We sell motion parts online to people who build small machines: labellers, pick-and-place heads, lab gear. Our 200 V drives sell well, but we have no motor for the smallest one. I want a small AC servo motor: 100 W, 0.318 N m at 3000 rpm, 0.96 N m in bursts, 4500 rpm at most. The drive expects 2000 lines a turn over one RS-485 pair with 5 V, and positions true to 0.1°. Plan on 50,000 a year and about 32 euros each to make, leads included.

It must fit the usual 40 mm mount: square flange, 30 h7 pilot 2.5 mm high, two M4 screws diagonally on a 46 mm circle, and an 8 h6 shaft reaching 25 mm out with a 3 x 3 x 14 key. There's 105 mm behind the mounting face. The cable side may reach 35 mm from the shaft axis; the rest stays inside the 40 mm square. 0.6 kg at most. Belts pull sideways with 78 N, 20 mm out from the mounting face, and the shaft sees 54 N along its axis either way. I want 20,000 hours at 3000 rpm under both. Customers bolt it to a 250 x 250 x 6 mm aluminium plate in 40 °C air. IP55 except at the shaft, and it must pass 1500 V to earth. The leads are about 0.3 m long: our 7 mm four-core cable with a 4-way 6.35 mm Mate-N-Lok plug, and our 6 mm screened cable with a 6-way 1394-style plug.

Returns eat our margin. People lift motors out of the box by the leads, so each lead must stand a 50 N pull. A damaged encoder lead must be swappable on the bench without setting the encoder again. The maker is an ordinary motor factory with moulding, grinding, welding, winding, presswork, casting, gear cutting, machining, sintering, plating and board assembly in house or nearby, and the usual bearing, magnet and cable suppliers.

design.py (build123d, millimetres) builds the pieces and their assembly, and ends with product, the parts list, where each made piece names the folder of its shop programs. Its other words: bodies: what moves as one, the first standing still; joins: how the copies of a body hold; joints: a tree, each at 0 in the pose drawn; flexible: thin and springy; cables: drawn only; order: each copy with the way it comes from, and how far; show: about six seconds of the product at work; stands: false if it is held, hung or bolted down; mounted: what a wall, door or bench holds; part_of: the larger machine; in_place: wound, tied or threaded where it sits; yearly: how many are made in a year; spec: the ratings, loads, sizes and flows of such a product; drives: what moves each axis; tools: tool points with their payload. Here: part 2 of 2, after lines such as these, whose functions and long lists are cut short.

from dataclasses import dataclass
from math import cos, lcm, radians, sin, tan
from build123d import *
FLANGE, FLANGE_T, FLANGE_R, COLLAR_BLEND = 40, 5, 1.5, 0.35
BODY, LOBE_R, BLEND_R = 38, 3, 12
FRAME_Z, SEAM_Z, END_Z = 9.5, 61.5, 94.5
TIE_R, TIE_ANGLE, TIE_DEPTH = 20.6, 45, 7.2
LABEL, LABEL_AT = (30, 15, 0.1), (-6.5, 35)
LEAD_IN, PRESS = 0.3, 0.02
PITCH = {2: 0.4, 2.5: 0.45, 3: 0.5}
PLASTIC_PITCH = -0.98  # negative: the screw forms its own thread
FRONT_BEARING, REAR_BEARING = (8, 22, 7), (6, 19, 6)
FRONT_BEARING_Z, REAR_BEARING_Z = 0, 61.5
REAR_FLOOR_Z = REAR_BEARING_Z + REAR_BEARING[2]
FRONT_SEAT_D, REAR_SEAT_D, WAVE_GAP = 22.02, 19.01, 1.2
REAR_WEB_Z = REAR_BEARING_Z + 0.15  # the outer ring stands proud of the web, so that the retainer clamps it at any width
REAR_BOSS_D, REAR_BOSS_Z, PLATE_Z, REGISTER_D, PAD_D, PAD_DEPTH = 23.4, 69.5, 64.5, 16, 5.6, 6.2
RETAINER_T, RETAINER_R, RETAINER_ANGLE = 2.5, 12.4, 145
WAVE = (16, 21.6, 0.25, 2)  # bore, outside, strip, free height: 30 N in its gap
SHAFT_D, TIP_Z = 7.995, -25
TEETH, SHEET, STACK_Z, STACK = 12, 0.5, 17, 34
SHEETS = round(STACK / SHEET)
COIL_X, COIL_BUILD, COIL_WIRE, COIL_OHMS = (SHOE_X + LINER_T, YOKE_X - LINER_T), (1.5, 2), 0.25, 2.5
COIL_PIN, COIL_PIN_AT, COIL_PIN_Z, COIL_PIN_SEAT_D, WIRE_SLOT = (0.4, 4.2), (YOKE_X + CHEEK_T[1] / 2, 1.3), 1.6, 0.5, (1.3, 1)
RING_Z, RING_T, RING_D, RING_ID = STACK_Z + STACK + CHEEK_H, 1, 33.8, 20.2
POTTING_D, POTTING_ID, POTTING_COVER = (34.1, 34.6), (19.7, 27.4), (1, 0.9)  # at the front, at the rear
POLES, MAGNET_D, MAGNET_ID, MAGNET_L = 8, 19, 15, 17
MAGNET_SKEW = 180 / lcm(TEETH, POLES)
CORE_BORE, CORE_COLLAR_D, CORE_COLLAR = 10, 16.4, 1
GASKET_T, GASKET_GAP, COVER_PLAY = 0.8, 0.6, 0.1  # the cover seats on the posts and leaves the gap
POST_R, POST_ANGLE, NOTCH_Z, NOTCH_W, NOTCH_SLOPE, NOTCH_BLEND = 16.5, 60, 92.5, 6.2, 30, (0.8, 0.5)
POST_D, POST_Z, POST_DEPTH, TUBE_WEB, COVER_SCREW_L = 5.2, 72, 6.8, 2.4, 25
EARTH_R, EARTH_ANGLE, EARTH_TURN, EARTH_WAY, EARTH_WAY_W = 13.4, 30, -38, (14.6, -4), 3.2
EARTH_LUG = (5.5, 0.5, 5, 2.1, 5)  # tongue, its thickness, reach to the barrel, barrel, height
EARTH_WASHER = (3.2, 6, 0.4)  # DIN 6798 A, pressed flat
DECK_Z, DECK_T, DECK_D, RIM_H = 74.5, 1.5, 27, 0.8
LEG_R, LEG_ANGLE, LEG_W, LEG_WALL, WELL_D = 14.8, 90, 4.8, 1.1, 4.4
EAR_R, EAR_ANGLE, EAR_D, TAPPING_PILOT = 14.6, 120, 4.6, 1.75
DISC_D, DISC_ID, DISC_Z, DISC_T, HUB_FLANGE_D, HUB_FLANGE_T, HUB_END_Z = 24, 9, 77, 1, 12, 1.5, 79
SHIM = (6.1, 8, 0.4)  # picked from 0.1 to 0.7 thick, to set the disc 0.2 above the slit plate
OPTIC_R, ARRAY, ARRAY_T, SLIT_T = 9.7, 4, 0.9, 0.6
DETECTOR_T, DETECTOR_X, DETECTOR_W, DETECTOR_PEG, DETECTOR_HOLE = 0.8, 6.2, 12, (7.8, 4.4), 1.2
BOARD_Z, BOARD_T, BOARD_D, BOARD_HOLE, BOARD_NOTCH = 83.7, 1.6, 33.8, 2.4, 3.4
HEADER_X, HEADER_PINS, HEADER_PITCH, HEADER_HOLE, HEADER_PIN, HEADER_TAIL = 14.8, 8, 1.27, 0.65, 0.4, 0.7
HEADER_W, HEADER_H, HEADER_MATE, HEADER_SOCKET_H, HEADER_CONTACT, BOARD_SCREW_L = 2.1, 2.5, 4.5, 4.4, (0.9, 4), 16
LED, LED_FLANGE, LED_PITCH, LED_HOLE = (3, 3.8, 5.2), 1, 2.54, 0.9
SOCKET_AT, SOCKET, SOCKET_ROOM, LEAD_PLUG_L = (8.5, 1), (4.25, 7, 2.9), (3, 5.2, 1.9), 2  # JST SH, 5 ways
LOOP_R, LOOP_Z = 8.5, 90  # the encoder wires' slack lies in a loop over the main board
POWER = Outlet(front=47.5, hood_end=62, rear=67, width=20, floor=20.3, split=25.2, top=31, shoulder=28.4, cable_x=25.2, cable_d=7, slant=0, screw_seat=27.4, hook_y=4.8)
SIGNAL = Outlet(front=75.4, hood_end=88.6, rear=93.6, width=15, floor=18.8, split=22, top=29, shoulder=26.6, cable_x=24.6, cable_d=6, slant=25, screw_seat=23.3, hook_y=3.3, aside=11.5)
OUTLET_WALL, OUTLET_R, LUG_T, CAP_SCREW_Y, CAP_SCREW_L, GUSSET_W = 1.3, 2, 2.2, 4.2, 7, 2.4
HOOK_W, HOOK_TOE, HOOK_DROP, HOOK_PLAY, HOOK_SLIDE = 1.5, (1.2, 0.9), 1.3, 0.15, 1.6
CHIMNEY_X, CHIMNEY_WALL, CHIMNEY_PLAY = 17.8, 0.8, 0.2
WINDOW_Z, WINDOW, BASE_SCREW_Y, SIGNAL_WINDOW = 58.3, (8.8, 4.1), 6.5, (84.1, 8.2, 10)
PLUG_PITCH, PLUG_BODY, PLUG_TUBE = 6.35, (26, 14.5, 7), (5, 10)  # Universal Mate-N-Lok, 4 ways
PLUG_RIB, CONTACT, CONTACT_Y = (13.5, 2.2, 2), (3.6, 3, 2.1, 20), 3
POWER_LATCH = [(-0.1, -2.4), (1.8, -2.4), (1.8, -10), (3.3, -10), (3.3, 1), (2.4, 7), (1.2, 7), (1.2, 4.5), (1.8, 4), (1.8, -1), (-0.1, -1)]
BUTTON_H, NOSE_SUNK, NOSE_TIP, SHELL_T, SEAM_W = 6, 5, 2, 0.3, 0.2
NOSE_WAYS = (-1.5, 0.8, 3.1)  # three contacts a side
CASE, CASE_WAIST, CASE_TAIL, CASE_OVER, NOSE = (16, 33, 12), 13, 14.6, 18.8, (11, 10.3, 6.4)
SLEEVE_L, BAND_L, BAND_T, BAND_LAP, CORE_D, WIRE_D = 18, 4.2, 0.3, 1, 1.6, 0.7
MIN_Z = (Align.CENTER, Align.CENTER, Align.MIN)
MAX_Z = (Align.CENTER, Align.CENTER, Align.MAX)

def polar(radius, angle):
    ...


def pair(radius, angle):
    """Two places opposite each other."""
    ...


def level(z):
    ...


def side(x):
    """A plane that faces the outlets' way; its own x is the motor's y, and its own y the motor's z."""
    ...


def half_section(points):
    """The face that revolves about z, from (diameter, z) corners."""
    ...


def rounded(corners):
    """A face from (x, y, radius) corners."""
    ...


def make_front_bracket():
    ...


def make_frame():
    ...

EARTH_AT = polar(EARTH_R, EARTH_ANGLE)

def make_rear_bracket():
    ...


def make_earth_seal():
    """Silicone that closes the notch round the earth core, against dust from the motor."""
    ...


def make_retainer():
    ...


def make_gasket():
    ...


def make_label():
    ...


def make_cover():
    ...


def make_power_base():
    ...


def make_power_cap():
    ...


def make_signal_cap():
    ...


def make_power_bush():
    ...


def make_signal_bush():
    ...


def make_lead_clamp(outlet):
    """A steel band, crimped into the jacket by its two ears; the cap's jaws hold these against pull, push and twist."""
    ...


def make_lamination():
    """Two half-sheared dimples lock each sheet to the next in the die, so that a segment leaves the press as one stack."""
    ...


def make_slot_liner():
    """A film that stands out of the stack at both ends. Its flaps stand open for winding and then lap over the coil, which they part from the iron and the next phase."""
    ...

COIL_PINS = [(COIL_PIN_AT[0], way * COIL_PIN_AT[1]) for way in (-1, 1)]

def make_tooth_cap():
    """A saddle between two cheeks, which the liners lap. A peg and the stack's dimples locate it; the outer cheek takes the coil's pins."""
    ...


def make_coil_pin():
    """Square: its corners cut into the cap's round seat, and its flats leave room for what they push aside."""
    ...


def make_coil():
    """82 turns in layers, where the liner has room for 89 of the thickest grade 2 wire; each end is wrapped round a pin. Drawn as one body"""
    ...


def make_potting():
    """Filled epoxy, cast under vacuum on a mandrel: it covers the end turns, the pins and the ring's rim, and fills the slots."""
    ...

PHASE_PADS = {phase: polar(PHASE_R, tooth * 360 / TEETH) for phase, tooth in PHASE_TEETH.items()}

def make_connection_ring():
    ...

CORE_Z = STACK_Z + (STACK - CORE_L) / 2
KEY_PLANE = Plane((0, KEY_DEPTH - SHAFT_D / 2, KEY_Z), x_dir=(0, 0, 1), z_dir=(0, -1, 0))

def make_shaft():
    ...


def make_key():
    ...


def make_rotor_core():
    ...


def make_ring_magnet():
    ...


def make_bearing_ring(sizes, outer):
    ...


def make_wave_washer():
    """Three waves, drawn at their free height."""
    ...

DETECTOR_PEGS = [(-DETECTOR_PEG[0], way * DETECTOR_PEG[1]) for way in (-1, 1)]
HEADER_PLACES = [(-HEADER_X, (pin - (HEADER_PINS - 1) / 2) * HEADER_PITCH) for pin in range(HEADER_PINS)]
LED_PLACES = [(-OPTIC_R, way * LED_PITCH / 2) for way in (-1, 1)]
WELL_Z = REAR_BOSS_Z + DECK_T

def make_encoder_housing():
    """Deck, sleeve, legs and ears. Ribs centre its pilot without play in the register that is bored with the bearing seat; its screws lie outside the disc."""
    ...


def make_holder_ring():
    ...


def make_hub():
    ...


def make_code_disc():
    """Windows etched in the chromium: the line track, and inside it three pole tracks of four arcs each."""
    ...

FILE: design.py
def detector_corners():
    near, far, half = -DETECTOR_X, -HEADER_X - 1.5, DETECTOR_W / 2
    return [(near, -half, 0.5), (near, half, 0.5), (far + 1, half, 0.5), (far, half - 1, 0.5), (far, 1 - half, 0.5), (far + 1, -half, 0.5)]


def make_detector_board():
    with BuildPart() as board:
        extrude(rounded(detector_corners()), amount=DETECTOR_T)
        with Locations(*DETECTOR_PEGS):
            Hole(DETECTOR_HOLE / 2)
        with Locations(*HEADER_PLACES):
            Hole(HEADER_HOLE / 2)
    return board.part


def main_board_face():
    with BuildSketch() as face:
        Circle(BOARD_D / 2)
        with PolarLocations(POST_R, 2, POST_ANGLE):
            Circle(BOARD_NOTCH, mode=Mode.SUBTRACT)
        fillet([v for v in face.vertices() if abs(v.Y) > POST_R / 2 and Vector(v).length > BOARD_D / 2 - 0.01], 0.5)
    return face.sketch


def make_main_board():
    with BuildPart() as board:
        extrude(main_board_face(), amount=BOARD_T)
        for places, d in ((pair(EAR_R, EAR_ANGLE), BOARD_HOLE), (HEADER_PLACES, HEADER_HOLE), (LED_PLACES, LED_HOLE)):
            with Locations(*places):
                Hole(d / 2)
    return board.part


def make_plate(size, thickness):
    with BuildPart() as plate:
        Box(size, size, thickness, align=MIN_Z)
    return plate.part


def make_header_spacer():
    """The pin header's body, which stands on the detector board."""
    with BuildPart() as spacer:
        with Locations((-HEADER_X, 0)):
            Box(HEADER_W, HEADER_PINS * HEADER_PITCH, HEADER_H, align=MIN_Z)
        with BuildSketch():
            with Locations(*HEADER_PLACES):
                Rectangle(HEADER_PIN, HEADER_PIN)
        extrude(amount=HEADER_H, mode=Mode.SUBTRACT)
    return spacer.part


def make_header_pin():
    with BuildPart() as pin:
        Box(HEADER_PIN, HEADER_PIN, HEADER_TAIL + DETECTOR_T + HEADER_H + HEADER_MATE, align=MIN_Z)
    return pin.part


def make_header_socket():
    """Hangs under the main board, which plugs onto the header with it."""
    with BuildPart() as socket:
        with Locations((-HEADER_X, 0)):
            Box(HEADER_W, HEADER_PINS * HEADER_PITCH + 0.4, HEADER_SOCKET_H, align=MAX_Z)
        with Locations(*HEADER_PLACES):
            Box(HEADER_CONTACT[0], *HEADER_CONTACT, align=MAX_Z, mode=Mode.SUBTRACT)
        with BuildSketch(level(-HEADER_SOCKET_H)):
            with Locations(*HEADER_PLACES):
                Rectangle(HEADER_CONTACT[0] + 0.2, HEADER_CONTACT[0] + 0.2)
        extrude(amount=HEADER_SOCKET_H - HEADER_CONTACT[1], taper=35, mode=Mode.SUBTRACT)
    return socket.part


def make_header_contact():
    width, length = HEADER_CONTACT
    with BuildPart() as contact:
        Box(width, width, length, align=MAX_Z)
        Box(HEADER_PIN, HEADER_PIN, BOARD_T + HEADER_TAIL, align=MIN_Z)
        with Locations((0, 0, -0.3)):
            Box(HEADER_PIN, HEADER_PIN, length, align=MAX_Z, mode=Mode.SUBTRACT)
    return contact.part


def make_washer(bore, outside, thickness):
    with BuildPart() as washer:
        Cylinder(outside / 2, thickness, align=MIN_Z)
        Hole(bore / 2)
    return washer.part


def make_emitter():
    """A 3 mm diode that points along +z from its flange, with its leads cropped."""
    d, flange, length = LED
    with BuildPart() as emitter:
        Cylinder(d / 2, length, align=MIN_Z)
        fillet(emitter.edges().sort_by(Axis.Z)[-1], d / 2 - 0.1)
        Cylinder(flange / 2, LED_FLANGE, align=MIN_Z)
        with GridLocations(0, LED_PITCH, 1, 2):
            Box(0.5, 0.5, BOARD_T + 1, align=MAX_Z)
    return emitter.part


def make_lead_socket():
    """JST SH, 5 ways, side entry; the mouth faces +x."""
    with BuildPart() as socket:
        Box(*SOCKET, align=(Align.MAX, Align.CENTER, Align.MIN))
        with Locations((0, 0, SOCKET[2] / 2)):
            Box(*SOCKET_ROOM, align=(Align.MAX, Align.CENTER, Align.CENTER), mode=Mode.SUBTRACT)
    return socket.part


def make_lead_plug():
    with BuildPart() as plug:
        Box(SOCKET_ROOM[0], SOCKET_ROOM[1] + PRESS, SOCKET_ROOM[2] + PRESS, align=(Align.MAX, Align.CENTER, Align.CENTER))
        Box(LEAD_PLUG_L, SOCKET[1] - 1, SOCKET[2] - 0.2, align=(Align.MIN, Align.CENTER, Align.CENTER))
    return plug.part


def make_earth_lug():
    """A ring terminal that passes the chimney flat; its barrel is then bent up."""
    tongue, thickness, reach, barrel, height = EARTH_LUG
    with BuildPart() as lug:
        with BuildSketch():
            Circle(tongue / 2)
            Rectangle(reach, barrel, align=(Align.MIN, Align.CENTER))
        extrude(amount=thickness)
        with Locations((reach, 0)):
            Cylinder(barrel / 2, height, align=MIN_Z)
        with Locations((reach, 0, thickness)):
            Cylinder(barrel / 2 - thickness, height, align=MIN_Z, mode=Mode.SUBTRACT)
        Hole(3.2 / 2)
    return lug.part


# Plugs: each points along +y from the face that its wires enter, and its middle plane is z = 0

PLUG_WAYS = [(way - 1.5) * PLUG_PITCH for way in range(4)]


def make_power_plug():
    (width, length, height), (tube, reach) = PLUG_BODY, PLUG_TUBE
    with BuildPart() as plug:
        Box(width, length, height, align=(Align.CENTER, Align.MIN, Align.CENTER))
        with BuildSketch(Plane.XZ.offset(-length)):  # the outer tubes are keyed by a flat
            with Locations(*[(x, 0) for x in PLUG_WAYS]):
                Circle(tube / 2)
            with Locations((PLUG_WAYS[0], 0), (PLUG_WAYS[-1], 0)):
                Rectangle(tube, tube / 2, align=(Align.CENTER, Align.MAX))
        extrude(amount=-reach)
        chamfer(plug.faces().group_by(Axis.Y)[-1].edges(), 0.4)
        with BuildSketch(level(-height / 2 + 0.5)) as latches:  # each latch rocks on a web: hook in front, finger grip behind
            Polygon(*[(width / 2 + x, length + y) for x, y in POWER_LATCH], align=None)
            mirror(about=Plane.YZ)
        extrude(amount=height - 1)
        with Locations((0, PLUG_RIB[1], height / 2)):
            Box(*PLUG_RIB, align=MIN_Z)
        with Locations((0, PLUG_RIB[1], height / 2)):
            Box(PLUG_RIB[0] - 4, PLUG_RIB[1], PLUG_RIB[2] / 2, align=MIN_Z, mode=Mode.SUBTRACT)
        with BuildSketch(Plane.XZ):
            with Locations(*[(x, 0) for x in PLUG_WAYS]):
                Circle(CONTACT[0] / 2)
        extrude(amount=-length - reach, mode=Mode.SUBTRACT)
    return plug.part


def make_power_contact():
    lance, barrel, pin, length = CONTACT
    with BuildPart() as contact:
        revolve(half_section([(CORE_D, 0), (barrel, 0), (barrel, 7), (lance, 7), (lance, 10), (pin, 11), (pin, length - 1), (pin / 2, length), (0, length), (0, 5), (CORE_D, 5)]), Axis.Z)
    return contact.part


def make_signal_plug():
    """The grey case, with a ribbed release button and a latch on each narrow side."""
    width, length, height = CASE
    outline = [(CASE_TAIL / 2, 0), (CASE_TAIL / 2, 6), (CASE_WAIST / 2, 8), (CASE_WAIST / 2, 15.5), (width / 2, 18), (width / 2, length)]
    with BuildPart() as case:
        extrude(rounded([(x, y, 0) for x, y in outline] + [(-x, y, 0) for x, y in outline[::-1]]), amount=height / 2, both=True)
        fillet(case.edges().filter_by(Plane.XY).filter_by(Axis.X, reverse=True), 0.6)
        with BuildSketch(level(height / 2)):  # sunk panel
            with Locations((0.5, 24.5)):
                RectangleRounded(10.5, 7, 0.8)
        extrude(amount=-0.2, mode=Mode.SUBTRACT)
        with BuildSketch():  # latch guards, bridged by a strap
            for y0, y1 in ((17.5, 23), (27, 29)):
                with Locations((0, (y0 + y1) / 2)):
                    Rectangle(CASE_OVER, y1 - y0)
        extrude(amount=height / 2 - 1.5, both=True)
        with BuildSketch():
            with Locations((0, 25)):
                Rectangle(CASE_OVER, 4)
        extrude(amount=height / 2 - 1.5, both=True)
        with BuildSketch():
            with Locations((-CASE_OVER / 2, 25), (CASE_OVER / 2, 25)):
                Rectangle(CASE_OVER - width, 3)
        extrude(amount=BUTTON_H / 2, both=True, mode=Mode.SUBTRACT)
        with BuildSketch(Plane.XZ.offset(-23)):  # the seam between the two halves runs round each strap
            Rectangle(CASE_OVER, height - 3 + 2 * SEAM_W)
            Rectangle(CASE_OVER, height - 3, mode=Mode.SUBTRACT)
            Rectangle(width - 2 * SEAM_W, height, mode=Mode.SUBTRACT)
        extrude(amount=-6, mode=Mode.SUBTRACT)
        with BuildSketch():
            with Locations((0, 23), (0, 29 + SEAM_W / 2)):
                Rectangle(CASE_OVER, SEAM_W)
            Rectangle(width - 2 * SEAM_W, 2 * length, mode=Mode.SUBTRACT)
        extrude(amount=height / 2 - 1.5 + SEAM_W, both=True, mode=Mode.SUBTRACT)
        with BuildSketch():  # the pockets that the buttons sink into
            with Locations((0, 13)):
                Rectangle(CASE_OVER, 9)
                Rectangle(CASE_WAIST - 2.4, 9, mode=Mode.SUBTRACT)
        extrude(amount=BUTTON_H / 2 + 0.6, both=True, mode=Mode.SUBTRACT)
        with Locations(*[(x, 0, z) for x in (1.4 - CASE_TAIL / 2, CASE_TAIL / 2 - 1.4) for z in (-height / 2, height / 2)]):  # notches at the tail's corners
            Box(2.8, 1, 2, mode=Mode.SUBTRACT)
        with BuildSketch():  # buttons and latch tips
            Polygon((6, 9), (CASE_OVER / 2, 9), (CASE_OVER / 2, 10), (8.2, 14.5), (8.2, 17.5), (6, 17.5), align=None)
            with Locations(*[(CASE_OVER / 2 - 0.27 * rib, 9.6 + rib) for rib in range(5)]):
                Circle(0.3)
            with Locations((width / 2 - 1.2, length)):
                Rectangle(1.8, 4.5, align=(Align.CENTER, Align.MIN))
            mirror(about=Plane.YZ)
        extrude(amount=BUTTON_H / 2, both=True)
        with BuildSketch(Plane.XZ):
            Circle(SIGNAL.cable_d / 2)
        extrude(amount=-6, mode=Mode.SUBTRACT)
        extrude(nose_section(length), amount=NOSE_SUNK, dir=(0, -1, 0), mode=Mode.SUBTRACT)
    return case.part


def nose_section(y, inset=0):
    """The keyed outline of an IEEE 1394 style shell."""
    half, high, key = NOSE[0] / 2 - inset, NOSE[2] / 2 - inset, 1.2 - inset / 2
    corners = [(half, -high, 0.4), (half, high, 0.4), (key - half, high, 0.4), (-half, high - key, 0.4), (-half, key - high, 0.4), (key - half, -high, 0.4)]
    return Plane.XZ.offset(-y) * rounded(corners)


def make_signal_shell():
    start, length = CASE[1] - NOSE_SUNK, NOSE_SUNK + NOSE[1] - NOSE_TIP
    with BuildPart() as shell:
        extrude(nose_section(start), amount=length, dir=(0, 1, 0))
        with Locations((0.8, CASE[1] + 3, NOSE[2] / 2 - 0.5)):
            Sphere(0.8)
        extrude(nose_section(start, SHELL_T), amount=length, dir=(0, 1, 0), mode=Mode.SUBTRACT)
        with Locations((-NOSE[0] / 2, CASE[1], 0)):  # the seam of the folded shell
            Box(SHELL_T, 2 * length, SEAM_W, mode=Mode.SUBTRACT)
    return shell.part


def make_signal_insert():
    start, end = CASE[1] - NOSE_SUNK, CASE[1] + NOSE[1]
    with BuildPart() as insert:
        extrude(nose_section(start, SHELL_T), amount=end - start, dir=(0, 1, 0))
        extrude(nose_section(end), amount=NOSE_TIP, dir=(0, -1, 0))
        with Locations((0.4, end, 0)):
            Box(NOSE[0] - 3.4, 14, 2, mode=Mode.SUBTRACT)
        with Locations(*[(x, end, z) for x in NOSE_WAYS for z in (-NOSE[2] / 2, NOSE[2] / 2)]):
            Box(0.5, 2 * NOSE_TIP, 2 * SHELL_T, mode=Mode.SUBTRACT)
    return insert.part


def make_sleeve():
    """Shrunk over the band's edge and the jacket's end, and down onto the four cores."""
    bore, neck, lap = POWER.cable_d, 2.5 * CORE_D + 1, POWER.cable_d + 2 * BAND_T
    with BuildPart() as sleeve:
        revolve(half_section([(bore, 0), (lap, 0), (lap, -BAND_LAP), (bore + 1.2, -BAND_LAP), (bore + 1.2, 7), (neck + 1.2, 10), (neck + 0.8, SLEEVE_L),
                              (neck, SLEEVE_L), (neck, 10), (bore, 7)]), Axis.Z)
    return sleeve.part


def make_band():
    with BuildPart() as band:
        Cylinder(POWER.cable_d / 2 + BAND_T, BAND_L, align=MAX_Z)
        Hole(POWER.cable_d / 2)
    return band.part


# Screws: the origin lies under the head, and the shank points to -z

def make_cap_screw(d, length):
    head, socket = {2: (3.8, 1.5), 3: (5.5, 2.5)}[d]
    with BuildPart() as screw:
        revolve(half_section([(0, -length), (0.76 * d, -length), (d, 0.12 * d - length), (d, 0), (head, 0), (head, 0.9 * d), (head - 0.2 * d, d), (0, d)]), Axis.Z)
        with BuildSketch(level(d)):
            RegularPolygon(socket / 2, 6, major_radius=False)
        extrude(amount=-0.55 * d, mode=Mode.SUBTRACT)
    return screw.part


def make_pan_screw(d, length):
    """ISO 7045, or with d = 2.2 a blunt screw for plastics."""
    head, height = {2: (4, 1.6), 2.2: (4.2, 1.8), 2.5: (5, 2.1), 3: (5.6, 2.4)}[d]
    tip, point = 0.76 * d, 0.12 * d
    with BuildPart() as screw:
        with BuildSketch(Plane.XZ):
            with BuildLine():
                Polyline((0.25 * head, height), (0, height), (0, -length), (tip / 2, -length), (d / 2, point - length), (d / 2, 0), (head / 2, 0), (head / 2, 0.45 * height))
                RadiusArc((head / 2, 0.45 * height), (0.25 * head, height), -0.35 * head)
            make_face()
        revolve(axis=Axis.Z)
        with BuildSketch(level(height)):
            Rectangle(0.48 * head, 0.12 * head)
            Rectangle(0.12 * head, 0.48 * head)
        extrude(amount=-0.6 * height, mode=Mode.SUBTRACT)
    return screw.part


MOTOR = Plane((0, 0, FLANGE / 2), x_dir=(-1, 0, 0), z_dir=(0, 1, 0)).location
POWER_PLUG = Pos(32.3, 92.2, 5.1) * Rot(0, 0, 5) * Rot(0, 7, 0)
SIGNAL_PLUG = Pos(52.1, 64.8, 8.2) * Rot(0, 0, -3) * Rot(5, 0, 0) * Rot(0, 21, 0)
SLEEVE = Plane((39.9, 52.6, 11), x_dir=(1, 0.2, 0), z_dir=(-0.2, 1, -0.08)).location
SEGMENTS = [MOTOR * Rot(0, 0, tooth * 360 / TEETH) * Pos(0, 0, STACK_Z + STACK / 2) for tooth in range(TEETH)]
BOTH_WAYS = (Rot(0, 0, 0), Rot(180, 0, 0))
BOARD_TOP = BOARD_Z + BOARD_T
EARTH = Pos(*EARTH_AT, REAR_BOSS_Z) * Rot(0, 0, EARTH_TURN)
LEAD_SOCKET = Pos(*SOCKET_AT, BOARD_TOP) * Rot(0, 0, -90)


def axial(z, places=((0, 0),)):
    return [MOTOR * Pos(x, y, z) for x, y in places]


def radial(x, y, z, aside=0):
    """The places of a pair of screws on an outlet."""
    return [MOTOR * side(x).location * Pos(aside + way * y, z) for way in (-1, 1)]


def on_lead(outlet):
    """The place of a lead's clamp."""
    return MOTOR * outlet.place * Pos(outlet.lead_at(outlet.clamp_depth)) * Rot(0, -outlet.slant, 0)


if __name__ == "__main__":
    lamination, liner, tooth_cap, coil, magnet = make_lamination(), make_slot_liner(), make_tooth_cap(), make_coil(), make_ring_magnet()
    cap_screw, contact, coil_pin = make_pan_screw(2.2, CAP_SCREW_L), make_power_contact(), make_coil_pin()
    assembly = Compound(children=[
        MOTOR * make_frame(),  # Frame-1
        MOTOR * Plane((LABEL_AT[0], -BODY / 2, LABEL_AT[1]), x_dir=(0, 0, 1), z_dir=(0, -1, 0)).location * make_label(),  # Rating label-1
        MOTOR * make_front_bracket(),  # Front bracket-1
        MOTOR * make_rear_bracket(),  # Rear bracket-1
        *[place * make_cap_screw(3, 60) for place in axial(PLATE_Z, pair(TIE_R, TIE_ANGLE))],  # Tie screw
        *[segment * Pos(0, 0, sheet * SHEET - STACK / 2) * lamination for segment in SEGMENTS for sheet in range(SHEETS)],  # Lamination
        *[segment * flip * liner for segment in SEGMENTS for flip in BOTH_WAYS],  # Slot liner
        *[segment * flip * Pos(0, 0, STACK / 2) * tooth_cap for segment in SEGMENTS for flip in BOTH_WAYS],  # Tooth cap
        *[segment * Pos(x, y, STACK / 2 + COIL_PIN_Z) * coil_pin for segment in SEGMENTS for x, y in COIL_PINS],  # Coil pin
        *[segment * coil for segment in SEGMENTS],  # Coil
        MOTOR * Pos(0, 0, STACK_Z + STACK / 2) * make_potting(),  # Potting-1
        MOTOR * Pos(0, 0, RING_Z) * make_connection_ring(),  # Connection ring-1
        MOTOR * make_shaft(),  # Shaft-1
        MOTOR * KEY_PLANE.location * make_key(),  # Key-1
        MOTOR * Pos(0, 0, CORE_Z) * make_rotor_core(),  # Rotor core-1
        *[MOTOR * Pos(0, 0, CORE_Z + row * (MAGNET_L + CORE_COLLAR)) * Rot(0, 0, row * MAGNET_SKEW) * magnet for row in range(2)],  # Ring magnet
        MOTOR * Pos(0, 0, FRONT_BEARING_Z) * make_bearing_ring(FRONT_BEARING, outer=False),  # Front bearing inner-1
        MOTOR * Pos(0, 0, FRONT_BEARING_Z) * make_bearing_ring(FRONT_BEARING, outer=True),  # Front bearing outer-1
        MOTOR * Pos(0, 0, REAR_BEARING_Z) * make_bearing_ring(REAR_BEARING, outer=False),  # Rear bearing inner-1
        MOTOR * Pos(0, 0, REAR_BEARING_Z) * make_bearing_ring(REAR_BEARING, outer=True),  # Rear bearing outer-1
        MOTOR * Pos(0, 0, FRONT_BEARING_Z - (WAVE_GAP + WAVE[3]) / 2) * make_wave_washer(),  # Wave washer-1
        MOTOR * Pos(0, 0, REAR_BEARING_Z - RETAINER_T) * Rot(0, 0, RETAINER_ANGLE) * make_retainer(),  # Bearing retainer-1
        *[place * make_pan_screw(2.5, 10) for place in axial(REAR_BOSS_Z, pair(RETAINER_R, RETAINER_ANGLE))],  # Retainer screw
        MOTOR * make_earth_seal(),  # Earth seal-1
        MOTOR * EARTH * make_earth_lug(),  # Earth lug-1
        MOTOR * EARTH * Pos(0, 0, EARTH_LUG[1]) * make_washer(*EARTH_WASHER),  # Earth washer-1
        MOTOR * EARTH * Pos(0, 0, EARTH_LUG[1] + EARTH_WASHER[2]) * make_pan_screw(3, 5),  # Earth screw-1
        MOTOR * make_encoder_housing(),  # Encoder housing-1
        *[place * make_pan_screw(2, 6) for place in axial(WELL_Z, pair(LEG_R, LEG_ANGLE))],  # Housing screw
        MOTOR * Pos(0, 0, DECK_Z) * make_detector_board(),  # Detector board-1
        MOTOR * Pos(-OPTIC_R, 0, DECK_Z + DETECTOR_T) * make_plate(ARRAY, ARRAY_T),  # Photo array-1
        MOTOR * Pos(-OPTIC_R, 0, DECK_Z + DETECTOR_T + ARRAY_T) * make_plate(ARRAY, SLIT_T),  # Slit plate-1
        MOTOR * Pos(0, 0, DECK_Z + DETECTOR_T) * make_header_spacer(),  # Header spacer-1
        *[place * make_header_pin() for place in axial(DECK_Z - HEADER_TAIL, HEADER_PLACES)],  # Header pin
        MOTOR * Pos(0, 0, REAR_FLOOR_Z) * make_washer(*SHIM),  # Gap shim-1
        MOTOR * make_hub(),  # Disc hub-1
        MOTOR * Pos(0, 0, DISC_Z) * make_code_disc(),  # Code disc-1
        MOTOR * Pos(0, 0, HUB_END_Z) * make_cap_screw(3, 8),  # Hub screw-1
        MOTOR * make_holder_ring(),  # Holder ring-1
        MOTOR * Pos(-OPTIC_R, 0, BOARD_Z) * Rot(0, 180, 0) * make_emitter(),  # Emitter-1
        MOTOR * Pos(0, 0, BOARD_Z) * make_main_board(),  # Main board-1
        MOTOR * Pos(0, 0, BOARD_Z) * make_header_socket(),  # Header socket-1
        *[place * make_header_contact() for place in axial(BOARD_Z, HEADER_PLACES)],  # Header contact
        *[place * make_pan_screw(2.2, BOARD_SCREW_L) for place in axial(BOARD_TOP, pair(EAR_R, EAR_ANGLE))],  # Board screw
        MOTOR * LEAD_SOCKET * make_lead_socket(),  # Lead socket-1
        MOTOR * LEAD_SOCKET * Pos(0, 0, SOCKET[2] / 2) * make_lead_plug(),  # Lead plug-1
        MOTOR * Pos(0, 0, SEAM_Z - (GASKET_T - GASKET_GAP) / 2) * make_gasket(),  # Cover gasket-1
        MOTOR * make_cover(),  # Rear cover-1
        *[place * make_pan_screw(2.5, COVER_SCREW_L) for place in axial(NOTCH_Z, pair(POST_R, POST_ANGLE))],  # Cover screw
        MOTOR * make_power_base(),  # Power outlet base-1
        *[place * make_cap_screw(2, 4) for place in radial(POWER.floor, BASE_SCREW_Y, WINDOW_Z)],  # Base screw
        MOTOR * make_power_bush(),  # Power bush-1
        on_lead(POWER) * make_lead_clamp(POWER),  # Power lead clamp-1
        MOTOR * make_power_cap(),  # Power outlet cap-1
        MOTOR * make_signal_bush(),  # Encoder bush-1
        on_lead(SIGNAL) * make_lead_clamp(SIGNAL),  # Encoder lead clamp-1
        MOTOR * make_signal_cap(),  # Encoder outlet cap-1
        *[place * cap_screw for outlet in (POWER, SIGNAL) for place in radial(outlet.screw_seat, CAP_SCREW_Y, outlet.screw_z, outlet.aside)],  # Cap screw
        POWER_PLUG * make_power_plug(),  # Power plug-1
        *[POWER_PLUG * Pos(x, CONTACT_Y, 0) * Rot(-90, 0, 0) * contact for x in PLUG_WAYS],  # Power contact
        SLEEVE * make_sleeve(),  # End sleeve-1
        SLEEVE * make_band(),  # Lead band-1
        SIGNAL_PLUG * make_signal_plug(),  # Encoder plug-1
        SIGNAL_PLUG * make_signal_shell(),  # Encoder plug shell-1
        SIGNAL_PLUG * make_signal_insert(),  # Encoder plug insert-1
    ])


def point(frame, *place):
    return [round(v, 2) for v in (frame * Pos(*place)).position]


def heading(frame, *way):
    return [round(v, 3) for v in ((frame * Pos(*way)).position - frame.position).normalized()]


def station(frame, place, way):
    return point(frame, *place), heading(frame, *way)


def lead(d, finish, *stations):
    """A cable through its stations; between the fixed ones it heads from the last point to the next."""
    spots = [s[0] if len(s) == 2 else list(s) for s in stations]
    ways = [s[1] if len(s) == 2 else heading(Location(), *(Vector(spots[k + 1]) - Vector(spots[k - 1]))) for k, s in enumerate(stations)]
    return {"d": d, "finish": finish, "through": [["stator", spot, way] for spot, way in zip(spots, ways)]}


def copies(name, count):
    return [f"{name}-{k + 1}" for k in range(count)]


def put(names, way=None, travel=20):
    """A step of assembly; the way is given in the motor's own axes."""
    step = {"put": [names] if isinstance(names, str) else names}
    return step | {"from": heading(MOTOR, *way), "travel": travel} if way else step


def shank(d, pitch, length):
    return {"threads": [{"male": True, "d": d, "pitch": pitch, "from": [0, 0, 0], "to": [0, 0, -length]}]}


def made(folder, material, finish):
    return {"folder": folder, "material": material, "finish": finish}


def bought(name, material, finish, grams):
    return {"bought": name, "material": material, "finish": finish, "grams": grams}


REAR, FRONT, OUT, IN = (0, 0, 1), (0, 0, -1), (1, 0, 0), (-1, 0, 0)
STACKS = [copies("Lamination", TEETH * SHEETS)[tooth * SHEETS:(tooth + 1) * SHEETS] for tooth in range(TEETH)]
LINERS, TOOTH_CAPS, TERMINALS = [[copies(name, 2 * TEETH)[2 * tooth:2 * tooth + 2] for tooth in range(TEETH)] for name in ("Slot liner", "Tooth cap", "Coil pin")]
COILS, MAGNETS, CONTACTS = copies("Coil", TEETH), copies("Ring magnet", 2), copies("Power contact", 4)
PINS, FORKS = copies("Header pin", HEADER_PINS), copies("Header contact", HEADER_PINS)
LOCKED = {"Tie screw": "Front bracket-1", "Retainer screw": "Bearing retainer-1", "Housing screw": "Rear bracket-1", "Cover screw": "Rear bracket-1", "Base screw": "Frame-1"}
SIGNAL_PLUG_PARTS = ["Encoder plug-1", "Encoder plug shell-1", "Encoder plug insert-1"]

def segment_steps(tooth):
    across = 90 + tooth * 360 / TEETH
    return {"group": f"segment {tooth + 1}", "steps": [
        put(STACKS[tooth][0]), *[put(sheet, REAR, 2) for sheet in STACKS[tooth][1:]],
        put(TOOTH_CAPS[tooth][0], REAR, 5), put(TOOTH_CAPS[tooth][1], FRONT, 5), put(TERMINALS[tooth], REAR, 5),
        put(LINERS[tooth][0], (*polar(1, across), 0), 5), put(LINERS[tooth][1], (*polar(-1, across), 0), 5), {"put": [COILS[tooth]], "in_place": "wound"}]}


def segment_joins(tooth):
    stack, (rear_cap, front_cap), middle = STACKS[tooth], TOOTH_CAPS[tooth], SHEETS // 2
    return [*[[lower, upper, "glue"] for lower, upper in zip(stack, stack[1:])],  # bonding varnish, besides the dimples
            [stack[middle], STACKS[tooth - 1][middle], "glue"],
            [stack[middle], "Frame-1", "glue"],
            [rear_cap, stack[-1], "glue"], [front_cap, stack[0], "glue"],  # the potting resin, drawn in under vacuum, bonds these and the next
            *[[part, COILS[tooth], "glue"] for part in (*LINERS[tooth], "Potting-1")],
            *[join for pin in TERMINALS[tooth] for join in ([pin, rear_cap, "press"], [pin, COILS[tooth], "solder"], [pin, "Connection ring-1", "solder"])]]


def gland_steps(name):
    """Bush and clamp go into the cap; the cap is lowered behind its place and slid forward onto its hooks."""
    return [{"group": f"{name} gland", "steps": [put(f"{name} outlet cap-1"), put(f"{name} bush-1", IN, 10), put(f"{name} lead clamp-1", IN, 10)]},
            {"put": [f"@{name} gland"], "path": [[length * v for v in heading(MOTOR, *way)] for way, length in ((REAR, HOOK_SLIDE), (OUT, 12))]}]


CORE_COLOURS = {"U": "#c22a35 plastic", "V": "white plastic", "W": "#1c3f6e plastic", "earth": "#8a9a22 plastic"}
WIRES = {"+5V": "red", "GND": "black", "PS+": "blue", "PS-": "white", "SCREEN": "green"}
HALF_CORE, PAD_Z = CORE_D / 2 + 0.05, RING_Z + RING_T
BARREL = tuple((EARTH * Pos(EARTH_LUG[2], 0, 0)).position)[:2]
BARREL_Z = REAR_BOSS_Z + EARTH_LUG[4]


def core_inside(name, layer, row, *rest):
    """A power core from the jacket's end, round the bend and through the chimney, where the four lie side by side."""
    start = POWER.cable_x + layer * HALF_CORE, row * HALF_CORE, POWER.front + POWER.jacket_depth - 1.5
    y = row * (2 + layer) * HALF_CORE
    return lead(CORE_D, CORE_COLOURS[name], station(MOTOR, start, REAR), *[station(MOTOR, (x, y, WINDOW_Z), IN) for x in (POWER.floor, CHIMNEY_X - 1)],
                *[station(MOTOR, *s) for s in rest])


def phase_core(name, layer, row):
    """On over the potting's rim and down to its pad."""
    (x, y), lane = PHASE_PADS[name], row * (2 + layer) * HALF_CORE
    over = POTTING_ID[1] / 2, lane + (y - lane) / 8, WINDOW_Z - 0.1
    return core_inside(name, layer, row, (over, (-1, (y - lane) / 14, -0.1)), ((x, y, PAD_Z + HALF_CORE / 2), (x - over[0], 1.5 * (y - over[1]), -2.5)))


def core_outside(name, way, offset, middle):
    """A power core from inside the sleeve to its contact."""
    return lead(CORE_D, CORE_COLOURS[name], station(SLEEVE, (*offset, 7), REAR), station(SLEEVE, (*offset, SLEEVE_L - 1), REAR), middle,
                station(POWER_PLUG, (PLUG_WAYS[way], CONTACT_Y, 0), (0, 1, 0)), station(POWER_PLUG, (PLUG_WAYS[way], CONTACT_Y + 5, 0), (0, 1, 0)))


def encoder_wire(way, colour):
    """From the jacket's end through the cover's window, once round over the board, and into the plug: 65 mm, so that it is plugged in with the cover off."""
    k, plug_z = way - (len(WIRES) - 1) / 2, BOARD_TOP + SOCKET[2] / 2
    x, _, z = SIGNAL.lead_at(SIGNAL.jacket_depth - 1)
    loop = [station(MOTOR, (*polar(LOOP_R + k * WIRE_D, angle), LOOP_Z), (*polar(1, angle + 90), 0)) for angle in (70, 150, 230)]
    return lead(WIRE_D, f"{colour} plastic", station(MOTOR, (x, SIGNAL.aside + k * WIRE_D, z), -Vector(SIGNAL.lead_way)),
                station(MOTOR, (BOARD_D / 2, SIGNAL.aside + k * WIRE_D, plug_z), (-1, 0, 0.5)), *loop,
                station(MOTOR, (SOCKET_AT[0] - 4, -LOOP_R - k * WIRE_D, plug_z + 1.5), (1, 0.2, -0.3)),
                station(MOTOR, (SOCKET_AT[0] + k, SOCKET_AT[1] - LEAD_PLUG_L, plug_z), (0, 1, 0)))


product = {
    "name": "AC servo motor, 100 W, 40 mm frame",
    "yearly": 50000,
    "pieces": {
        "Frame": made("frame", "aluminium 6063-T6", "black paint"),
        "Front bracket": made("front_bracket", "aluminium A380", "black paint"),
        "Rear bracket": made("rear_bracket", "aluminium A380", "aluminium"),
        "Lamination": made("lamination", "electrical steel M400-50A", "steel"),
        "Slot liner": made("slot_liner", "PET", "white plastic"),
        "Tooth cap": made("tooth_cap", "PA6-GF30 V0", "#e6dfc8 plastic"),
        "Connection ring": made("connection_ring", "FR4", "green plastic"),
        "Shaft": made("shaft", "steel C45", "steel"),
        "Rotor core": made("rotor_core", "free-cutting steel 11SMnPb30", "steel"),
        "Bearing retainer": made("bearing_retainer", "structural steel S355", "zinc steel"),
        "Encoder housing": made("encoder_housing", "PPS-GF40", "#4a3f35 plastic"),
        "Detector board": made("detector_board", "FR4", "green plastic"),
        "Disc hub": made("disc_hub", "brass C360", "brass"),
        "Holder ring": made("holder_ring", "PBT-GF30", "black plastic"),
        "Main board": made("main_board", "FR4", "green plastic"),
        "Cover gasket": made("cover_gasket", "rubber NBR", "black rubber"),
        "Rear cover": made("rear_cover", "PBT-GF30 V0", "black paint"),
        "Power outlet base": made("power_outlet_base", "PBT-GF30 V0", "black paint"),
        "Power outlet cap": made("power_outlet_cap", "PBT-GF30 V0", "black paint"),
        "Encoder outlet cap": made("encoder_outlet_cap", "PBT-GF30 V0", "black plastic"),
        "Rating label": made("rating_label", "PET", "#c8cacc plastic"),
        "Power bush": made("power_bush", "rubber NBR", "black rubber"),
        "Encoder bush": made("encoder_bush", "rubber NBR", "black rubber"),
        "Coil": bought(f"enamelled copper wire {COIL_WIRE} mm grade 2 class F, motor winding of 82 turns, {COIL_OHMS} ohm", "copper", "copper", 3.3),  # bought as wire, wound on the tooth
        "Coil pin": bought("tinned square bobbin terminal pin 0.4 x 0.4 x 4.2", "phosphor bronze", "tin", 0.006),
        "Potting": bought("alumina-filled epoxy potting resin, class F", "epoxy resin", "#8a5a2b plastic", 7),
        "Earth seal": bought("neutral-cure silicone potting sealant", "silicone", "black rubber", 0.04),
        "Power lead clamp": bought("two-ear crimp clamp for 7 mm cable, 2.2 mm band", "stainless steel", "steel", 0.3),
        "Encoder lead clamp": bought("two-ear crimp clamp for 6 mm cable, 2.2 mm band", "stainless steel", "steel", 0.25),
        "Ring magnet": bought("NdFeB ring magnet 19 x 15 x 17, N38SH, radial, nickel plated", "NdFeB", "nickel", 13.5),
        "Key": bought("parallel key DIN 6885 A 3 x 3 x 14", "steel", "steel", 0.9),
        "Front bearing inner": {"bought": "BEARING 608"},
        "Front bearing outer": {"bought": "BEARING 608"},
        "Rear bearing inner": {"bought": "BEARING 626"},
        "Rear bearing outer": {"bought": "BEARING 626"},
        "Wave washer": bought("bearing preload wave washer 21.6 x 16 x 0.25, 2 mm high", "spring steel", "blackened steel", 0.3) | {"flexible": True},
        "Code disc": bought("glass code disc 24 x 9 x 1, 2000 lines with index and 3 pole tracks", "glass", "clear", 1),
        "Slit plate": bought("glass reticle 4 x 4 for 2000 lines", "glass", "clear", 0.03),
        "Photo array": bought("6-channel photo array chip with comparators, 5 V, QFN 4 x 4", "epoxy", "black plastic", 0.05),
        "Emitter": bought("collimated point-source infrared LED 3 mm, 850 nm, 50 mA", "epoxy", "#5a6f9a plastic", 0.1),
        "Header spacer": bought("pin header 1 x 8, 1.27 mm pitch", "PBT", "black plastic", 0.08),
        "Header pin": bought("pin header 1 x 8, 1.27 mm pitch", "brass", "gold", 0.012),
        "Header socket": bought("socket strip 1 x 8, 1.27 mm pitch", "PBT", "black plastic", 0.11),
        "Header contact": bought("socket strip 1 x 8, 1.27 mm pitch", "phosphor bronze", "gold", 0.015),
        "Gap shim": bought("bearing shim 6.1 x 8, graded 0.1 to 0.7 mm", "stainless steel", "steel", 0.07),
        "Earth washer": bought("serrated lock washer DIN 6798 A 3.2", "spring steel", "zinc steel", 0.05),
        "Lead socket": bought("socket JST SM05B-SRSS-TB, 5 ways, 1 A", "PA6", "#e6dfc8 plastic", 0.2),
        "Lead plug": bought("plug JST SHR-05V-S, 5 ways, 1 A", "PBT", "white plastic", 0.1),
        "Earth lug": bought("ring terminal M3, 0.5 mm2, uninsulated", "copper", "tin", 0.22),
        "Power plug": bought("plug Universal Mate-N-Lok 350779-1 with 4 pins, 600 V", "PA6", "#f4f2ea plastic", 3.2),
        "Power contact": bought("plug Universal Mate-N-Lok 350779-1 with 4 pins, 600 V", "brass", "tin", 0.4),
        "End sleeve": bought("heat-shrink sleeve 9 mm", "polyolefin", "#202222 rubber", 0.3),
        "Lead band": bought("crimp ferrule sleeve for 7 mm cable", "brass", "tin", 0.3),
        "Encoder plug": bought("plug Molex 55102-0600, 1394 style, 6 ways", "PBT", "#7b8282 plastic", 7),
        "Encoder plug shell": bought("plug Molex 55102-0600, 1394 style, 6 ways", "steel", "nickel", 1),
        "Encoder plug insert": bought("plug Molex 55102-0600, 1394 style, 6 ways", "PBT", "black plastic", 1),
        "Tie screw": {"bought": "ISO4762 M3x60"},
        "Retainer screw": {"bought": "ISO7045 M2.5x10"},
        "Earth screw": {"bought": "ISO7045 M3x5"},
        "Housing screw": {"bought": "ISO7045 M2x6"},
        "Hub screw": {"bought": "ISO4762 M3x8"},
        "Board screw": bought("pan head screw for plastics WN 1412 K22 x 16", "steel", "zinc steel", 0.5) | shank(2.2, PLASTIC_PITCH, BOARD_SCREW_L),
        "Cover screw": bought("sealing screw M2.5 x 25, ISO 7045 head with a captive NBR O-ring", "steel", "blackened steel", 1.1) | shank(2.5, PITCH[2.5], COVER_SCREW_L),
        "Base screw": {"bought": "ISO4762 M2x4"},
        "Cap screw": bought("pan head screw for plastics WN 1412 K22 x 7", "steel", "blackened steel", 0.3) | shank(2.2, PLASTIC_PITCH, CAP_SCREW_L),
    },
    "bodies": {
        "stator": ["Frame-1"],
        "rotor": ["Shaft-1", "Key-1", "Rotor core-1", *MAGNETS, "Front bearing inner-1", "Rear bearing inner-1", "Gap shim-1", "Disc hub-1", "Code disc-1", "Hub screw-1"],
    },
    "joins": [
        *[join for tooth in range(TEETH) for join in segment_joins(tooth)],
        ["Rotor core-1", "Shaft-1", "press"], ["Key-1", "Shaft-1", "press"], *[[magnet, "Rotor core-1", "glue"] for magnet in MAGNETS],
        ["Front bearing inner-1", "Shaft-1", "press"], ["Rear bearing inner-1", "Shaft-1", "press"], ["Code disc-1", "Disc hub-1", "glue"],
        ["Hub screw-1", "Shaft-1", "glue"],  # thread locker; the hub is clamped at any angle, as the encoder stores its angle to the magnets
        # Thread locker; the retainer's screws get 0.15 N m
        *[[screw, nut, "glue"] for name, nut in LOCKED.items() for screw in copies(name, 2)],
        ["Front bracket-1", "Frame-1", "glue"], ["Rear bracket-1", "Frame-1", "glue"], ["Power outlet base-1", "Frame-1", "glue"],
        ["Power outlet cap-1", "Power outlet base-1", "glue"], ["Encoder outlet cap-1", "Rear cover-1", "glue"],
        ["Earth seal-1", "Rear bracket-1", "glue"], ["Rating label-1", "Frame-1", "glue"],
        ["End sleeve-1", "Lead band-1", "crimp"],  # shrunk on by heat
        ["Detector board-1", "Encoder housing-1", "glue"], ["Photo array-1", "Detector board-1", "solder"], ["Slit plate-1", "Photo array-1", "glue"],
        *[[pin, "Detector board-1", "solder"] for pin in PINS], *[[part, "Main board-1", "solder"] for part in (*FORKS, "Emitter-1", "Lead socket-1")],
        ["Lead plug-1", "Lead socket-1", "press"],  # a friction lock that fingers undo
    ],
    "joints": [{"name": "shaft", "type": "hinge", "on": "stator", "moves": "rotor", "at": point(MOTOR, 0, 0, 0), "axis": heading(MOTOR, *FRONT)}],
    # 0.38 N m/A: 0.87 A rms gives the rated torque and 2.8 A the peak; 4500 rpm at most
    "drives": [{"joint": "shaft", "by": ["Coil-1", "Ring magnet-1"], "rated": 0.318, "peak": 0.96, "speed": 27000, "brake": False}],
    "tools": [{"on": "Shaft-1", "at": point(MOTOR, 0, 0, TIP_Z + 5), "payload_kg": 8}],
    # Rails, both from the servo drive in its cabinet, which has the breaker, the overload trip and the contactor of the stop circuit:
    #   three-phase 200 V, 0.87 A rms, 2.8 A peak: power plug pins 1 to 3 (U red, V white, W blue), connection ring, four coils a phase in star
    #   earth: power plug pin 4 (green-yellow), ring lug on the bare rear bracket
    #   5 V, 0.15 A: encoder plug pins 1 and 2, lead socket on the main board; it feeds the emitter, the transceiver, the processor's 3.3 V regulator
    "cables": [
        lead(POWER.cable_d, "black rubber", *[station(MOTOR, POWER.lead_at(depth), POWER.lead_way) for depth in (POWER.jacket_depth, -1)],
             (-26.5, 38, 19.5), (-28.5, 23, 16), (-30.3, 7, 10), (-32.3, -9, 5), (-33.5, -25.5, 3.6), (-28, -42.5, 3.6), (-14, -54, 4.5), (2, -56, 6.5), (18, -50.5, 9),
             (33, -36.5, 11), (41.5, -19.5, 12), (44, -3, 13), (44, 13, 13), (43, 29, 12.5), station(SLEEVE, (0, 0, -BAND_L / 2), REAR), station(SLEEVE, (0, 0, 7), REAR)),
        lead(SIGNAL.cable_d, "black rubber", *[station(MOTOR * SIGNAL.place, SIGNAL.lead_at(depth), SIGNAL.lead_way) for depth in (SIGNAL.jacket_depth, 0)],
             (-28, 68, 32.5), (-30.7, 59, 33.9), (-31.2, 45, 34), (-31, 30, 32.5), (-31, 15, 28.5), (-31, 0, 24), (-31, -15, 18.5), (-25.5, -31, 12), (-14, -41, 7),
             (2.5, -43.5, 4), (19, -39.5, 3.1), (36.5, -29.5, 3.1), (50.5, -13, 3.1), (54.5, 3, 3.5), (55.5, 20, 4.5), (54, 36.5, 6),
             station(SIGNAL_PLUG, (0, -4, 0), (0, 1, 0)), station(SIGNAL_PLUG, (0, 6, 0), (0, 1, 0))),
        core_outside("U", 0, (-HALF_CORE, -HALF_CORE), (30.6, 83, 8.6)),
        core_outside("V", 1, (-HALF_CORE, HALF_CORE), (32.8, 83, 5.8)),
        core_outside("W", 2, (HALF_CORE, -HALF_CORE), (35.4, 83, 7.6)),
        core_outside("earth", 3, (HALF_CORE, HALF_CORE), (37.4, 83, 4.8)),
        phase_core("U", 1, 1), phase_core("V", -1, 1), phase_core("W", -1, -1),
        core_inside("earth", 1, -1, *[((*EARTH_WAY, z), REAR) for z in (REAR_WEB_Z - 0.5, PLATE_Z + 1)], ((BARREL[0], EARTH_WAY[1] - 1.5, BARREL_Z + 1), REAR),
                    ((BARREL[0], (EARTH_WAY[1] - 1.5 + BARREL[1]) / 2, BARREL_Z + 5.8), (0, 1, 0)), ((*BARREL, BARREL_Z + 1), FRONT), ((*BARREL, BARREL_Z), FRONT)),
        *[encoder_wire(way, colour) for way, colour in enumerate(WIRES.values())],
    ],
    "order": [
        *[segment_steps(tooth) for tooth in range(TEETH)],
        # A collet closes the segments on a mandrel that sets the bore, until the resin has cured; the ring drops over the pins, and is soldered before potting
        {"group": "wound stator", "steps": [put("@segment 1"), *[put(f"@segment {tooth + 1}", REAR, 50) for tooth in range(1, TEETH)],
                                            put("Connection ring-1", REAR, 5), {"put": ["Potting-1"], "in_place": "poured"}]},
        # The rings are bonded unmagnetised; one stepped fixture then magnetises both, which sets their skew. A nest holds the retainer for its screws
        {"group": "rotor set", "steps": [
            put("Shaft-1"), put("Rotor core-1", REAR, 65), put(MAGNETS[0], FRONT, 65), put(MAGNETS[1], REAR, 45), put("Bearing retainer-1", REAR),
            put(["Rear bearing inner-1", "Rear bearing outer-1"], REAR), put("Rear bracket-1", REAR), put(copies("Retainer screw", 2), REAR)]},
        {"group": "front set", "steps": [put("Front bracket-1"), put("Wave washer-1", REAR, 15)]},  # grease keeps the washer in its pocket
        # Under a microscope the slit plate is set to the array's diodes, and then the board to the housing's pilot, within 0.005; UV adhesive fixes each
        {"group": "encoder base", "steps": [
            put("Detector board-1"), put("Photo array-1", REAR, 5), put(["Header spacer-1", *PINS], REAR, 5), put("Slit plate-1", REAR, 5), put("Encoder housing-1", FRONT, 5)]},
        {"group": "board set", "steps": [put("Main board-1"), put("Lead socket-1", REAR, 5), put("Emitter-1", FRONT, 5), put(["Header socket-1", *FORKS], FRONT, 5)]},
        # The mandrel clocks the stator by its slot openings, pads toward the window, as it goes into the hot frame
        put("Frame-1"), put("@wound stator", REAR, 55), put("Power outlet base-1", OUT, 5), put(copies("Base screw", 2), OUT, 12),
        # The cores go through the chimney, lug first. The phases are soldered in the open frame, and the earth core is laid out over its rim
        *gland_steps("Power"), put(copies("Cap screw", 4)[:2], OUT, 15),
        # The shaft stays between two centres, on rails that guide the frame, until the tie screws are tight; the rear centre backs it as the 608 is pressed on
        put("@rotor set", REAR, 90), put(["Front bearing inner-1", "Front bearing outer-1"], FRONT, 35), put("@front set", FRONT, 40), put(copies("Tie screw", 2), REAR, 70),
        put("Earth lug-1", REAR, 10), put("Earth washer-1", REAR, 10), put("Earth screw-1", REAR, 15), {"put": ["Earth seal-1"], "in_place": "poured"},
        put("@encoder base", REAR, 15), put(copies("Housing screw", 2), REAR), put("Gap shim-1", REAR), put("Disc hub-1", REAR), put("Hub screw-1", REAR),
        # On the clamped hub the disc is pushed until its track runs true within 0.003 under a camera, and fixed with UV adhesive
        put("Code disc-1", REAR, 10), put("Holder ring-1", REAR, 15), put("@board set", REAR, 10), put(copies("Board screw", 2), REAR),
        # The encoder's plug passes the window of the loose cover and is mated on the open board
        put("Cover gasket-1", REAR, 30), put("Lead plug-1", (0, -1, 0), 6), put("Rear cover-1", REAR, 30), put(copies("Cover screw", 2), REAR, 30),
        # The closed motor is then spun on the test stand, which writes the angle from the index to the generated voltage into the encoder, through its lead
        *gland_steps("Encoder"), put(copies("Cap screw", 4)[2:], OUT, 15),
        put(["Key-1", "Rating label-1"], (0, -1, 0), 5),
        {"put": ["Lead band-1"], "from": heading(SLEEVE, *REAR), "travel": 10}, {"put": ["End sleeve-1"], "from": heading(SLEEVE, *REAR), "travel": 10},
        {"put": ["Power plug-1", *CONTACTS], "from": [0, 0, 1], "travel": 20}, {"put": SIGNAL_PLUG_PARTS, "from": [0, 0, 1], "travel": 20},
    ],
    "show": [{"move": {"shaft": 90}, "seconds": 0.7}, {"move": {"shaft": 180}, "seconds": 0.7}, {"move": {"shaft": 270}, "seconds": 0.7},
             {"move": {"shaft": 0}, "seconds": 1.2}, {"move": {"shaft": 1440}, "seconds": 3, "steady": True}],
    "stands": False,
    "mounted": ["Front bracket-1"],
    "part_of": "machine axis",
    "spec": {
        "grams": 500,  # with both leads, which weigh about 45 g
        "volts": 200, "watts": 100,
        "ip": 55,  # but for the gap round the shaft, which has no oil seal
        "mates": [["Front bracket-1", "PCD 46"]],
        "loads": [{"on": "Shaft-1", "newtons": 78, "way": [0, 0, -1], "at": point(MOTOR, 0, 0, TIP_Z + 5)},
                  {"on": "Shaft-1", "newtons": 54, "way": heading(MOTOR, *REAR), "at": point(MOTOR, 0, 0, TIP_Z)},
                  {"joint": "shaft", "newton_metres": 0.96}],
    },
}
